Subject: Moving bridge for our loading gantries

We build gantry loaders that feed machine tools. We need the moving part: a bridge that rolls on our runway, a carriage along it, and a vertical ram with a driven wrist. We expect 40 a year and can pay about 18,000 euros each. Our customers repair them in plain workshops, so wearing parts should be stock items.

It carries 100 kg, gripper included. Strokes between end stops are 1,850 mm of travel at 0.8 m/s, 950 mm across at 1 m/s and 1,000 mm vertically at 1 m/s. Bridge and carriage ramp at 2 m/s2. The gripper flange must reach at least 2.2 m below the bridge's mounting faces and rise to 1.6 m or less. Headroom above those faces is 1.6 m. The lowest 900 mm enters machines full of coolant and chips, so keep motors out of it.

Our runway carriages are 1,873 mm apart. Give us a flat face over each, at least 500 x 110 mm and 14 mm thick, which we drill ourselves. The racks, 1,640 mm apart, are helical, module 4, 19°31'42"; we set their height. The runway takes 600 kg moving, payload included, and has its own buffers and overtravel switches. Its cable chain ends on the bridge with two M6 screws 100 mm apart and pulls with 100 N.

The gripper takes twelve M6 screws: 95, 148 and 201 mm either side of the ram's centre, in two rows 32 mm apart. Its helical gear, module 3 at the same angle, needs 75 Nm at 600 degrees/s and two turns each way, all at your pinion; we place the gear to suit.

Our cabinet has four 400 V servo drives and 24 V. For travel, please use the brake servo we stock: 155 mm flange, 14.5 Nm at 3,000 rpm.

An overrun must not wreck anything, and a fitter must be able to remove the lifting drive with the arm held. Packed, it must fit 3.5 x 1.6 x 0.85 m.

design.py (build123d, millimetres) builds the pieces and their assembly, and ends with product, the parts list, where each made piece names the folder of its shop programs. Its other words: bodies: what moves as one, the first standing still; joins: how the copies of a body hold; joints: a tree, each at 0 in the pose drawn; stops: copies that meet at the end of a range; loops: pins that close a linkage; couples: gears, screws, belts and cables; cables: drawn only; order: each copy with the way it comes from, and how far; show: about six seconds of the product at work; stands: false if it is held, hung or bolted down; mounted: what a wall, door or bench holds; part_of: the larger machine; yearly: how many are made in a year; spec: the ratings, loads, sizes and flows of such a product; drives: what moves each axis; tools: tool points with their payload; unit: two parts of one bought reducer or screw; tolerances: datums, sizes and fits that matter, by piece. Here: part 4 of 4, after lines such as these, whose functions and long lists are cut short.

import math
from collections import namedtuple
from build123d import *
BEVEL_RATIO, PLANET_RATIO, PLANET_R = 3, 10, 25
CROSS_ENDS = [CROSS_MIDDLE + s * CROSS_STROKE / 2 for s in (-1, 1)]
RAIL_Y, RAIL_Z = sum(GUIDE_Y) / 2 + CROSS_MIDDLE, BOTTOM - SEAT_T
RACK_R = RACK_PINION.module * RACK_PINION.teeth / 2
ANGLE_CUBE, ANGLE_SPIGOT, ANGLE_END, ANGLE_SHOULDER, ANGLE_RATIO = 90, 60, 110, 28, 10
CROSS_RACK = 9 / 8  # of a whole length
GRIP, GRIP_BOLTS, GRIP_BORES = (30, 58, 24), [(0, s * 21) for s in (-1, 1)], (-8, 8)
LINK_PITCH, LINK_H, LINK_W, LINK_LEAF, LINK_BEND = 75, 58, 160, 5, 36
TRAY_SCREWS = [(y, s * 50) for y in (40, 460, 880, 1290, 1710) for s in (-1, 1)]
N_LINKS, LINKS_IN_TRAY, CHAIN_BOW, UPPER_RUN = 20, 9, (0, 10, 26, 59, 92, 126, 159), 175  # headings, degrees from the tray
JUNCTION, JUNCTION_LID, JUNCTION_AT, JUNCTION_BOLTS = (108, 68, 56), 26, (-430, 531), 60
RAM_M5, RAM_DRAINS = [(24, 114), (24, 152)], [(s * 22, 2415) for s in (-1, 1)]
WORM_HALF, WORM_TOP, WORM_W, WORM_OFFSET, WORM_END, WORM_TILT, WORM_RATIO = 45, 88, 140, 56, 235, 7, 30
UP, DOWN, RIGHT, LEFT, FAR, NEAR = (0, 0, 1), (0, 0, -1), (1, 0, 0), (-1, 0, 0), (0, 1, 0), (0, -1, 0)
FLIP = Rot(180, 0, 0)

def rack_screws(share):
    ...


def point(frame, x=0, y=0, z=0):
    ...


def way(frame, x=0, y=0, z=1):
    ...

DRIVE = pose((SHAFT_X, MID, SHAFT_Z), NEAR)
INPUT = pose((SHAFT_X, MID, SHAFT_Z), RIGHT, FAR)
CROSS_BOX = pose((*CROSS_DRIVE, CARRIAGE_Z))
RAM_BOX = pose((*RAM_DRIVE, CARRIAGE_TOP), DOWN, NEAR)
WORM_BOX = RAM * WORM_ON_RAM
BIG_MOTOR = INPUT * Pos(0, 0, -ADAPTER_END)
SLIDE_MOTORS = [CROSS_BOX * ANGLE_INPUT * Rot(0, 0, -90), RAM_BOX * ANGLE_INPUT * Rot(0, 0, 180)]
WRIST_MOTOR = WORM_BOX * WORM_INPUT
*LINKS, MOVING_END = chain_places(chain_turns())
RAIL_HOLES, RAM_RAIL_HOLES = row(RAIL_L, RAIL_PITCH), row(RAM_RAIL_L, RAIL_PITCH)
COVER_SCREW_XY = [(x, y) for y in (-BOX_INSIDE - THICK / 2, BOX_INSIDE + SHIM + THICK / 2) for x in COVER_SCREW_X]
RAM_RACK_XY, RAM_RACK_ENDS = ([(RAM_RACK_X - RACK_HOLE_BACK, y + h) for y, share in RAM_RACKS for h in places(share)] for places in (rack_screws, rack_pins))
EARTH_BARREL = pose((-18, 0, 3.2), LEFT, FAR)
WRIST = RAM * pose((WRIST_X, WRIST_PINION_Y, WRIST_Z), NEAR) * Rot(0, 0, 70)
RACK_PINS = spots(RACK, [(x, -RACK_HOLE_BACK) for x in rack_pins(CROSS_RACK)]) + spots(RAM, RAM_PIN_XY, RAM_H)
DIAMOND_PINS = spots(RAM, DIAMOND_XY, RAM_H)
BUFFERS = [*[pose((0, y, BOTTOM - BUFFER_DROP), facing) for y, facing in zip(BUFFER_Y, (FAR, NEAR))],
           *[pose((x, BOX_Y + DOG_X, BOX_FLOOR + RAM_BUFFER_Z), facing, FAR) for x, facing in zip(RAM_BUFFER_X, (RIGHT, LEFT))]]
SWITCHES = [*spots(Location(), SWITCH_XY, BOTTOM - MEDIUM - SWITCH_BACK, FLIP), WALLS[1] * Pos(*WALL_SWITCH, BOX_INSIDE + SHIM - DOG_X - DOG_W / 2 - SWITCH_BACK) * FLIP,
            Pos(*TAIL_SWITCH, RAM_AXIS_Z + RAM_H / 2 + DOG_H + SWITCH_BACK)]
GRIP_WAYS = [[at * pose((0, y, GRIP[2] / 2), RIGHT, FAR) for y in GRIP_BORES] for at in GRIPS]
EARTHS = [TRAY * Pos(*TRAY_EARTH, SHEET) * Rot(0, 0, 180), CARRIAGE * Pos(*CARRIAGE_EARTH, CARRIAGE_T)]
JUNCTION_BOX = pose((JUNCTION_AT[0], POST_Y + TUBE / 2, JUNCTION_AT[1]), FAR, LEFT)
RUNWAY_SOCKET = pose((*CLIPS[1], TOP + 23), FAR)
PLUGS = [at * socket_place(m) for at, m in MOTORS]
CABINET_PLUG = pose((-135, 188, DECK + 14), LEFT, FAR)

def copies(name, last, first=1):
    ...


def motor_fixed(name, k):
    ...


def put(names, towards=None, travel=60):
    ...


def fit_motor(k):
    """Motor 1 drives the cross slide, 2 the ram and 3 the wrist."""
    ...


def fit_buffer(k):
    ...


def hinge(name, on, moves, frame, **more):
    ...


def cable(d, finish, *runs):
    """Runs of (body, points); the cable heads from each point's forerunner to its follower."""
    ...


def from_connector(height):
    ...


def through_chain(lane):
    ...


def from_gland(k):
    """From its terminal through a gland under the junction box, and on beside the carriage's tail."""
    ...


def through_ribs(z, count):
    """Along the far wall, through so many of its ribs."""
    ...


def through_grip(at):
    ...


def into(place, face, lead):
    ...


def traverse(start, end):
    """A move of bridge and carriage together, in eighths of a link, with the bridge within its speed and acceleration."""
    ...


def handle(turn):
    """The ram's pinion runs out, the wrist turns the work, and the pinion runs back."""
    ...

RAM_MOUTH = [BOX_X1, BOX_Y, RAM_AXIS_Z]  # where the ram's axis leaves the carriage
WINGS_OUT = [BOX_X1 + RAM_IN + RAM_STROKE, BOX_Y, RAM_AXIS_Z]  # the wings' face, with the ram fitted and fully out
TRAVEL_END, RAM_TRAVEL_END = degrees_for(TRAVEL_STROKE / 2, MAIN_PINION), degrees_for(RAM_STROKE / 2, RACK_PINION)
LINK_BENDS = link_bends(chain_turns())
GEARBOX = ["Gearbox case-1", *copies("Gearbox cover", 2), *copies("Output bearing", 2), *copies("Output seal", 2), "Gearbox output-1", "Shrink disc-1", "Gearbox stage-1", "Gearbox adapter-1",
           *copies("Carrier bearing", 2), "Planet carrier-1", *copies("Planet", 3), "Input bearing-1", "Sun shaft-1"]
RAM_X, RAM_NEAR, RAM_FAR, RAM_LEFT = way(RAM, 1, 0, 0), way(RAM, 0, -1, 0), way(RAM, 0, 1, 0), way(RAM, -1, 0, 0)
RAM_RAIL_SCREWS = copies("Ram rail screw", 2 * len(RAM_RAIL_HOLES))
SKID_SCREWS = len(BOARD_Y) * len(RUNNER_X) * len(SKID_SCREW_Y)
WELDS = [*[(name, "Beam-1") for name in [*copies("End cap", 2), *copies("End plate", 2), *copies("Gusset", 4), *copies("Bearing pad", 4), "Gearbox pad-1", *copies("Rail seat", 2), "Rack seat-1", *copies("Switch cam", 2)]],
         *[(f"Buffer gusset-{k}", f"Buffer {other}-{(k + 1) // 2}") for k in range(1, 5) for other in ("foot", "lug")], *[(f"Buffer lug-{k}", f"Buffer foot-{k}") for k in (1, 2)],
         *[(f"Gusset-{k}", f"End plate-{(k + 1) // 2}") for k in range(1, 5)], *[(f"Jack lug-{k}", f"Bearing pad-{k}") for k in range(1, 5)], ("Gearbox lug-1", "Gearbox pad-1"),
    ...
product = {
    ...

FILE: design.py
    "joins": [
        *[[a, b, "weld"] for a, b in WELDS],
        ["Gearbox output-1", "Cross shaft-1", "press"],  # a sliding fit that the shrink disc's screws draw tight
        ["Sun shaft-1", "Travel motor rotor-1", "clamp"], ["Worm-1", "Small motor rotor-1", "clamp"],
        *[[f"Angle gearbox input-{k}", f"Slide motor rotor-{k}", "clamp"] for k in (1, 2)],
        *[[f"Locking bush-{k}", other, "press"] for k in (1, 2) for other in ("Cross shaft-1", f"Main pinion-{k}")],  # sliding fits that the bush's cones draw tight all round
        ["Wrist pinion-1", "Wrist shaft-1", "press"],
        *[[f"Rack pin-{k}", "Rack seat-1" if k < 3 else "Ram-1", "press"] for k in range(1, len(RACK_PINS) + 1)],
        *[[pin, "Ram-1", "press"] for pin in copies("Diamond pin", len(DIAMOND_PINS))],
        *[[f"Dog pin-{k}", f"Ram dog-{(k + 1) // 2}", "press"] for k in range(1, 5)],
        ["Gripper socket-1", "Cable grip-1", "clamp"],
        ["Runway socket-1", "Conduit clip-2", "snap"],
        ["End plate-1", "Skid board-1", "rests"], ["Buffer lug-1", "Skid board-2", "rests"], ["Buffer lug-2", "Skid board-5", "rests"], ["Cabinet plug-1", "Skid board-2", "rests"],
        *[["Ram-1", board, "rests"] for board in copies("Skid board", 5, 2)],
        *[[loose, board, "rests"] for loose in ("Runway rack-1", *copies("Runway rail", 2)) for board in copies("Skid board", 5, 4)],
    ],
    # Racks (their joints set with a toothed gauge) and dogs are screwed down first; then the round dowels' holes are drilled and reamed through both pieces
    "tolerances": {"together": [["Ram dog", "Ram"]]},
    "joints": [
        hinge("travel", "frame", "cross shaft", DRIVE, range=[-TRAVEL_END, TRAVEL_END]),  # on its runway the whole bridge slides; off it only the pinions turn
        hinge("planet carrier", "frame", "planet carrier", INPUT * Pos(0, 0, -100)),
        hinge("travel rotor", "frame", "travel rotor", BIG_MOTOR),
        {"name": "cross", "type": "slide", "on": "frame", "moves": "carriage", "at": [0, RAIL_Y, RAIL_Z], "axis": list(FAR), "range": CROSS_ENDS},
        hinge("cross pinion", "carriage", "cross pinion", CROSS_BOX),
        hinge("cross rotor", "carriage", "cross rotor", SLIDE_MOTORS[0]),
        hinge("ram", "carriage", "ram pinion", RAM_BOX, range=[-RAM_TRAVEL_END, RAM_TRAVEL_END]),  # once fitted the ram slides along x; taken out, only its pinion turns
        hinge("ram rotor", "carriage", "ram rotor", SLIDE_MOTORS[1]),
        hinge("wrist", "frame", "wrist shaft", WORM_BOX, range=[-720, 720]),  # it rides on the ram, which lies still on the skid
        hinge("wrist rotor", "frame", "wrist rotor", WRIST_MOTOR),
        *[hinge(f"link {k + 1}", f"link {k}" if k else "frame", f"link {k + 1}", at * Pos(0, 0, LINK_W / 2) * FLIP, range=[-bend - 1, LINK_BEND - bend], limp=True) for k, (at, bend) in enumerate(zip(LINKS, LINK_BENDS))],
    ],
    "loops": [{"between": [f"link {N_LINKS}", "carriage"], "at": point(MOVING_END, z=LINK_W / 2), "axis": list(UP)}],
    "stops": [{"joint": "cross", "at": end, "between": ["Carriage plate-1", rod_end]} for end, rod_end in zip(CROSS_ENDS, copies("Buffer rod", 2))],
    "couples": [
        {"follows": "planet carrier", "drive": "travel", "ratio": BEVEL_RATIO, "between": ["Planet carrier-1", "Gearbox output-1"], "unit": True},
        {"follows": "travel rotor", "drive": "planet carrier", "ratio": PLANET_RATIO, "between": ["Sun shaft-1", "Planet-1"], "unit": True},
        {"follows": "cross pinion", "drive": "cross", "ratio": math.degrees(1 / RACK_R), "between": ["Rack pinion-1", "Cross rack-1"]},
        {"follows": "cross rotor", "drive": "cross pinion", "ratio": ANGLE_RATIO, "between": ["Angle gearbox input-1", "Angle gearbox output-1"], "unit": True},
        {"follows": "ram rotor", "drive": "ram", "ratio": ANGLE_RATIO, "between": ["Angle gearbox input-2", "Angle gearbox output-2"], "unit": True},
        {"follows": "wrist rotor", "drive": "wrist", "ratio": WORM_RATIO, "between": ["Worm-1", "Worm wheel-1"], "unit": True},
    ],
    "drives": [
        {"joint": "travel", "by": ["Travel motor stator-1", "Travel motor rotor-1"], "rated": 400, "peak": 640, "speed": 600, "brake": True},  # 480 mm a turn: 5.2 kN at 0.8 m/s
        {"joint": "cross", "by": ["Slide motor stator-1", "Slide motor rotor-1"], "rated": 2660, "peak": 5830, "speed": 1000, "brake": True},
        {"joint": "ram", "by": ["Slide motor stator-2", "Slide motor rotor-2"], "rated": 64, "peak": 140, "speed": 2400, "brake": True},  # 151 mm a turn: 2.66 kN at 1 m/s; ram and payload weigh 1.75 kN
        {"joint": "wrist", "by": ["Small motor stator-1", "Small motor rotor-1"], "rated": 75, "peak": 180, "speed": 600, "brake": True},
    ],
    "tools": [{"on": "Carriage plate-1", "at": RAM_MOUTH, "payload_kg": 100}],
    # Supply: the cabinet's four servo drives (400 V three-phase, each behind a breaker, safe torque off from its stop button) and its fused 24 V 5 A rail end at the base connector.
    # Travel motor, 9 A, 25 A peak, with brake (24 V 1 A) and encoder: drive 1, first cable, 4 x 2.5 mm2 with brake and data pairs.
    # Cross and ram motors, 6 A, 14 A peak, and wrist motor, 4 A, 11 A peak, with brakes (24 V 0.6 A) and encoders: drives 2 to 4, second to fourth cable, 4 x 1.5 mm2 with brake and data pairs.
    # All three run through the chain. The wrist's goes on along the far wall to the grip on the carriage, and from there to the grip on the ram
    # as a loop of 1.6 m, which in service hangs beside the ram, on the side away from rack and wrist shaft; here it lies on the skid.
    # Each winding's thermal protector reports through its encoder, and the drive trips on it.
    # Four limit switches, 24 V 10 mA each, and the gripper's socket, 24 V 2 A: the drives' limit inputs and the controller's outputs, by the fifth cable to the junction box and one lead each from there.
    # The gripper's own lead is tied along the wrist's loop and takes the free bore of the grip on the ram.
    # The black conduit brings 24 V and two limit inputs to the socket for the travel switches: these ride on the runway's carriages with the bridge, and read cams that are fixed on the runway.
    # Beyond those cams the stop arm passes a switch that is fixed on the runway and wired to the cabinet's stop circuit.
    # Earth: two wires, 4 mm2 green and yellow, to beam and carriage; each motor, and with it the ram, by its cable's fourth core.
    "cables": [
        cable(12, "#f47a3c rubber", ("frame", [*from_connector(133), (-150, 1420, 490), (-200, 1230, 560), (-170, 1110, 720), (-180, 1040, 750), *into(PLUGS[0], 26, 25)])),
        cable(11, "#f47a3c rubber", *through_chain("cross"), ("carriage", [(-432, 872, 385), (-395, 860, 340), (-375, 807, 282), (-352, 740, 268), (-382, 720, 315), (-430, 700, 346), (-436, 630, 346), (-394, 612, 335),
                                                                       (-354, 650, 298), (-290, 730, 288), (-170, 815, 298), (-116, 890, 300), (-114, 990, 300), (-130, 1100, 300), (-138, 1220, 296), (-134, 1272, 255),
                                                                       (-138, 1250, 205), *into(PLUGS[1], 26, 30)])),
        cable(11, "#f47a3c rubber", *through_chain("ram"), ("carriage", [(-465, 885, 440), (-540, 830, 372), (-612, 808, 378), (-632, 830, 428), (-613, 860, 483), (-579, 895, 516), (-540, 990, 490), (-450, 1050, 458),
                                                                        (-394, 1060, 440), (-330, 1075, 425), (-262, 1092, 416), *into(PLUGS[2], 26, 30)])),
        cable(11, "#f47a3c rubber", *through_chain("wrist"),
              ("carriage", [(-446, 900, 402), (-452, 985, 345), (-420, 1050, 275), (-335, 1062, 215), (-200, 1064, 174), *through_ribs(19, 2), (172, 1098, 164), *through_grip(GRIP_WAYS[0][0]), (280, 1158, 152), (272, 1205, 136)]),
              ("frame", [(-140, 1235, 133), (-225, 1160, 130), (-262, 880, 112), (-340, 800, 108), (-425, 880, 112), (-440, 1110, 135), (-510, 1195, 185),
                         *through_grip(GRIP_WAYS[1][0])[::-1], (-682, 1205, 222), (-690, 1250, 280), (-630, 1305, 312), (-545, 1322, 302), *into(PLUGS[3], 26, 30)])),
        cable(8, "black rubber", *through_chain("sensors"), ("carriage", [(-440, 960, 425), (-400, 1060, 410), (-320, 1070, 460), (-310, 1020, 512), point(JUNCTION_BOX, -JUNCTION[0] / 2 - 24, -12, JUNCTION[2] + JUNCTION_LID / 2),
                                                                   point(JUNCTION_BOX, -JUNCTION[0] / 2 + 6, -12, JUNCTION[2] + JUNCTION_LID / 2), point(JUNCTION_BOX, -12, -6, 23)])),
        cable(5, "black rubber", ("carriage", [*from_gland(3), (-150, 1068, 232), *through_ribs(56, 1), (-5, 1065, 210), *into(SWITCHES[0], 8, 22)])),
        cable(5, "black rubber", ("carriage", [*from_gland(4), (-170, 1130, 262), (-135, 1205, 246), (-85, 1228, 218), (-10, 1218, 208), *into(SWITCHES[1], 8, 22)])),
        cable(5, "grey rubber", ("carriage", [*from_gland(2), (-155, 1064, 226), *through_ribs(46, 1), (25, 1066, 195), (56, 1048, 203), (64, 1026, 226), (65, 1000, 242), (72, 968, 242), (105, 957, 242), (140, 958, 256),
                                              (150, 935, 286), (194, 902, 305), (278, 868, 295), (353, 883, 240), (358, 915, 180), (345, 1010, 170), (325, 1100, 200), *into(SWITCHES[2], 8, 30)])),
        cable(5, "black rubber", ("carriage", [*from_gland(0), (-172, 1047, 272), (-160, 1045, 305), (-161, 1028, 338), *into(SWITCHES[3], 8, 22)])),
        cable(6, "black rubber", ("carriage", [*from_gland(1), (-160, 1058, 220), *through_ribs(35, 3), (322, 1062, 190), (356, 1031, 190), (389, 953, 150), (360, 905, 142), (328, 885, 142), (326, 960, 146),
                                               (352, 985, 150), (362, 930, 156), (332, 915, 160), (330, 1060, 158), (290, 1170, 190), (205, 1205, 185), (160, 1180, 166), *into(GRIP_WAYS[0][1], -GRIP[0] / 2 - 6, -22)])),
        cable(16, "black rubber", ("frame", [*from_connector(85), (-165, 1560, 470), (-158, 1544, 525), (-121, 1591, 555), (-73, 1666, 555), *into(RUNWAY_SOCKET, -14, -25)])),
        cable(4, "#c9c82e rubber", ("frame", [*from_connector(26), *into(EARTHS[0] * EARTH_BARREL, 0, 20)])),
        cable(4, "#c9c82e rubber", *through_chain("earth"), ("carriage", [(-446, 890, 450), (-440, 965, 340), *into(EARTHS[1] * EARTH_BARREL, 0, 40)])),
        cable(11, "#f47a3c rubber", ("frame", [*from_connector(111), (-185, 1300, 470), (-192, 950, 480), (-186, 800, 503), (-228, 712, 535), (-295, 624, 562), (-382, 522, 590), (-436, 428, 592), (-482, 345, 545),
                                               (-498, 290, 452), (-494, 243, 352), (-458, 228, 256), (-389, 220, 175), (-299, 213, 138), (-232, 200, 134), *into(CABINET_PLUG, 26, 25)])),
    ],
    "order": [
        put("Beam-1"), put("End cap-1", NEAR), put("End cap-2", FAR), put(copies("End plate", 2), RIGHT),
        put(["Gusset-1", "Gusset-3", *copies("Bearing pad", 4), "Gearbox pad-1"], UP, 220), put([*copies("Jack lug", 4), "Gearbox lug-1"], RIGHT),
        put(["Gusset-2", "Gusset-4"], LEFT, 220), put([*copies("Rail seat", 2), "Rack seat-1", *copies("Switch cam", 2)], DOWN),
        put([*copies("Cross rail", 2), "Cross rack-1"], DOWN), put([*copies("Cross rail screw", 2 * len(RAIL_HOLES)), *copies("Cross rack screw", len(rack_screws(CROSS_RACK)))], DOWN), put(copies("Rack pin", 2), DOWN),
        *[{"put": [f"Cross block-{k}"], "path": [[0, -680 if k % 2 else 560, 0], [0, 0, -100]]} for k in range(1, 5)],
        *[step for k in (1, 2) for step in (
            {"group": f"buffer {k}", "steps": [put(f"Buffer foot-{k}"), put(f"Buffer lug-{k}", DOWN), put(copies("Buffer gusset", 2 * k, 2 * k - 1), DOWN), *fit_buffer(k)]},
            put(f"@buffer {k}", DOWN), put(copies("Buffer screw", 4 * k, 4 * k - 3), DOWN))],
        {"group": "carriage", "steps": [
            put("Carriage plate-1"), put(["Carriage wall-1", "Far wall-1"], DOWN), put([*copies("Carriage rib", 3), *copies("Far rib", 3), *copies("Ram stop lug", 2)], DOWN, 120), *fit_buffer(3), *fit_buffer(4),
            put(copies("Ram block", 4), DOWN, 80), put(copies("Block shim", 2), DOWN, 80), put(copies("Ram block screw", 8), NEAR), put(copies("Ram block screw", 16, 9), FAR),
            put(["Limit switch-1", "Limit switch-2", "Limit switch-4"], UP), put("Limit switch-3", FAR), put(["Switch nut-1", "Switch nut-2", "Switch nut-4"], UP, 40), put("Switch nut-3", FAR, 20),
            put(["Lock body-1", "Lock bolt-1"], UP, 70), put("Carriage cover-1", DOWN), put(copies("Cover screw", len(COVER_SCREW_XY)), DOWN),
            {"group": "grip", "steps": [put("Cable grip-1"), put("Gripper socket-1", RIGHT)]}, put("@grip", UP, 30), put(copies("Grip screw", 2), UP, 40),
            *[step for k, out, back in ((1, UP, DOWN), (2, DOWN, UP)) for step in (
                {"group": f"gearbox {k}", "steps": [put([f"Angle gearbox {part}-{k}" for part in ("case", "output", "input")]), put(f"Rack pinion-{k}", out), put(f"Rack washer-{k}", out), put(f"Pinion screw-{k}", out)]},
                put(f"@gearbox {k}", back, 120), put(copies("Angle gearbox washer", 4 * k, 4 * k - 3), back, 100), put(copies("Angle gearbox screw", 4 * k, 4 * k - 3), back, 120))], *fit_motor(1)]},
        put("@carriage", DOWN, 120), put(copies("Cross block screw", 16), DOWN, 140),
        {"group": "drive", "steps": [
            put(GEARBOX), put("Gearbox foot-1", DOWN), put(copies("Gearbox screw", 4), DOWN), put("Cross shaft-1", NEAR, 1000),
            *[put([f"Pillow block-{k}", f"Bearing insert-{k}"], NEAR if k < 3 else FAR, 750) for k in (2, 3, 1, 4)], put(copies("Set screw", 4), UP),
            *[step for k, out in ((1, NEAR), (2, FAR)) for step in (put(f"Main pinion-{k}", out), put(f"Locking bush-{k}", out))]]},
        {"group": "stop", "steps": [put("Stop foot-1"), put("Stop arm-1", UP)]}, put("@stop", UP), put(copies("Stop screw", 2), UP),
        put("Foot shim-1", UP), put("@drive", UP, 200), put(copies("Block washer", 8), UP, 20),
        *[{"put": copies("Foot washer", last, last - 1), "path": [[0, 0, 20], [out, 0, 0], [0, 0, 200]]} for last, out in ((2, -20), (4, 20))], put([*copies("Block screw", 8), *copies("Foot screw", 4)], UP, 45),
        put(copies("Jack nut", 7), RIGHT), put(copies("Jack screw", 7), RIGHT),
        put([*motor_fixed("Travel motor", 1), "Travel motor rotor-1"], LEFT, 80), put(copies("Travel flange screw", 4), LEFT), put("Travel clamp screw-1", FAR, 110), put("Motor plug-1", RIGHT, 20),
        {"group": "mast", "steps": [put("Mast foot-1"), put("Mast-1", UP), put("Mast head-1", UP)]}, put("@mast", UP), put(copies("Mast screw", 2), UP),
        put([*copies("Conduit clip", 2), "Tie mount-1"], UP), put(copies("Clip screw", 3), UP), put("Runway socket-1", NEAR, 40),
        {"put": ["Chain tray-1"], "path": [[-10, 0, 0], [0, -1900, 0]]}, put(copies("Tray screw", len(TRAY_SCREWS)), LEFT), put("Base connector-1", LEFT), put(copies("Anchor screw", 4, 3), LEFT),
        put("Earth terminal-1", LEFT), put("Earth screw-1", LEFT), put("Earth terminal-2", UP), put("Earth screw-2", UP),
        {"group": "bracket", "steps": [put("Bracket foot-1"), put("Bracket leg-1", UP), put("Bracket post-1", UP), put("Bracket arm-1", LEFT), put("Bracket stub-1", NEAR), put("Tube cap-1", RIGHT), put("Tube cap-2", LEFT),
                                       put("Tube cap-3", NEAR), put("Bracket tab-1", DOWN), put("Chain plate-1", LEFT),
                                       put(["Junction box-1", "Terminal strip-1"], FAR), put(copies("Junction screw", 2), FAR, 80), put("Junction lid-1", FAR)]},
        put("@bracket", LEFT, 150), put(copies("Bracket screw", 4), UP),
        {"group": "chain", "steps": [put("Chain fixed end-1"), *[step for k, (name, at) in enumerate(zip([*copies("Chain link", N_LINKS), "Chain moving end-1"], [*LINKS, MOVING_END]))
                                                                 for step in (put(name, way(at, 1, 0, 0), 80), put(f"Pivot cap-{2 * k + 1}", DOWN, 20), put(f"Pivot cap-{2 * k + 2}", UP, 20))],
                                     put("Cable clamp-1", FAR), put("Cable clamp-2", FAR)]},
        {"put": ["@chain"], "path": [[-4, 0, 0], [0, -1350, 0]]}, put([*copies("Anchor screw", 2), *copies("Chain screw", 2)], LEFT, 300), *fit_motor(2),
        {"group": "skid", "steps": [put(copies("Skid board", 7)), put(copies("Skid runner", 6)[::2], DOWN), put(copies("Skid runner", 6)[1::2], DOWN, 100), put(copies("Skid screw", SKID_SCREWS), UP, 90)]},
        put("@skid", DOWN, 100),
        put(["Runway rack-1", *copies("Runway rail", 2)], UP), put("Cabinet plug-1", UP, 30),
        {"group": "ram", "steps": [
            put("Ram-1"), put("Ram rail-1", RAM_LEFT), put("Ram rail-2", RAM_X), put(RAM_RAIL_SCREWS[:len(RAM_RAIL_HOLES)], RAM_LEFT), put(RAM_RAIL_SCREWS[len(RAM_RAIL_HOLES):], RAM_X),
            put(copies("Diamond pin", len(DIAMOND_PINS)), UP), put("Rack-1", UP), put("Rack-2", UP), put("Short rack-1", UP), put(copies("Ram rack screw", len(RAM_RACK_XY)), UP), put(copies("Rack pin", len(RACK_PINS), 3), UP),
            put(copies("Ram top screw", len(RAM_M5)), UP), put(copies("Slot nut", 4), RAM_NEAR, 330),
            {"group": "support", "steps": [put("Support base-1"), put("Support web-1", RAM_LEFT), put("Support plate-1", RAM_LEFT), put(["Small pillow block-1", "Small insert-1"], RAM_LEFT), put(copies("Small block screw", 2), RAM_X)]},
            put("@support", RAM_LEFT), put(copies("Support screw", 4), RAM_LEFT),
            put("Wrist shaft-1", RAM_FAR, 150), put("Wrist spacer-1", RAM_NEAR, 100), put(["Wrist key-1", "Worm wheel key-1"], way(WRIST, 1, 0, 0)), put("Wrist pinion-1", RAM_NEAR),
            put(["Worm gearbox case-1", "Worm gearbox adapter-1", "Worm-1", "Worm wheel-1"], RAM_FAR, 160),
            put("Wrist washer-1", RAM_NEAR), put("Wrist end screw-1", RAM_NEAR), put("Wrist washer-2", RAM_FAR), put("Wrist end screw-2", RAM_FAR), put("Set screw-5", RAM_LEFT),
            {"group": "torque arm", "steps": [put("Torque foot-1"), put("Torque bracket-1", UP)]}, put("@torque arm", RAM_FAR), put(copies("Torque screw", 4), RAM_FAR), put(copies("Torque screw", 8, 5), UP),
            put(copies("Ram dog", 2), UP), put(copies("Dog screw", 4), UP), put(copies("Dog pin", 4), UP),  # on site the far dog's dowels are drawn, and it comes off while the ram enters the carriage
            put("Cable grip-2", UP), put(copies("Grip screw", 4, 3), UP),
            put("Ram guard-1", RAM_NEAR), put(copies("Ram screw", 2), UP), *fit_motor(3),
            *[step for k in (1, 2) for step in ({"group": f"wing {k}", "steps": [put(f"Wing-{k}"), put(f"Wing gusset-{k}", UP)]}, put(f"@wing {k}", UP, 80))],
            put(copies("Wing bolt", 4), RAM_X, 145), put(copies("Wing nut", 4), RAM_LEFT, 20)]},
        put("@ram", LEFT, 400),
    ],
    "show": [*traverse(0, -2), *handle(180), *traverse(-2, 2), *handle(0), *traverse(2, 0)],
    "spec": {"grams": 420000,
             "volts": 400,
             "loads": [*[{"on": f"Buffer-{k}", "newtons": 9500, "way": way(BUFFERS[k - 1], z=-1)} for k in (1, 4)],  # a buffer of the carriage; the one under the falling ram, and its dog
                       {"on": "Ram dog-2", "newtons": 9500, "way": RAM_FAR},
                       {"on": "Carriage plate-1", "newtons": 1750, "way": list(RIGHT), "at": WINGS_OUT},  # the weight of ram and payload
                       {"on": "Carriage plate-1", "newtons": 280, "way": list(DOWN), "at": WINGS_OUT},  # their inertia while the bridge travels, as one force at the wings
                       {"on": "Wing-1", "newtons": 750, "way": RAM_NEAR}]},  # half the payload, lifted at 5 m/s2
}
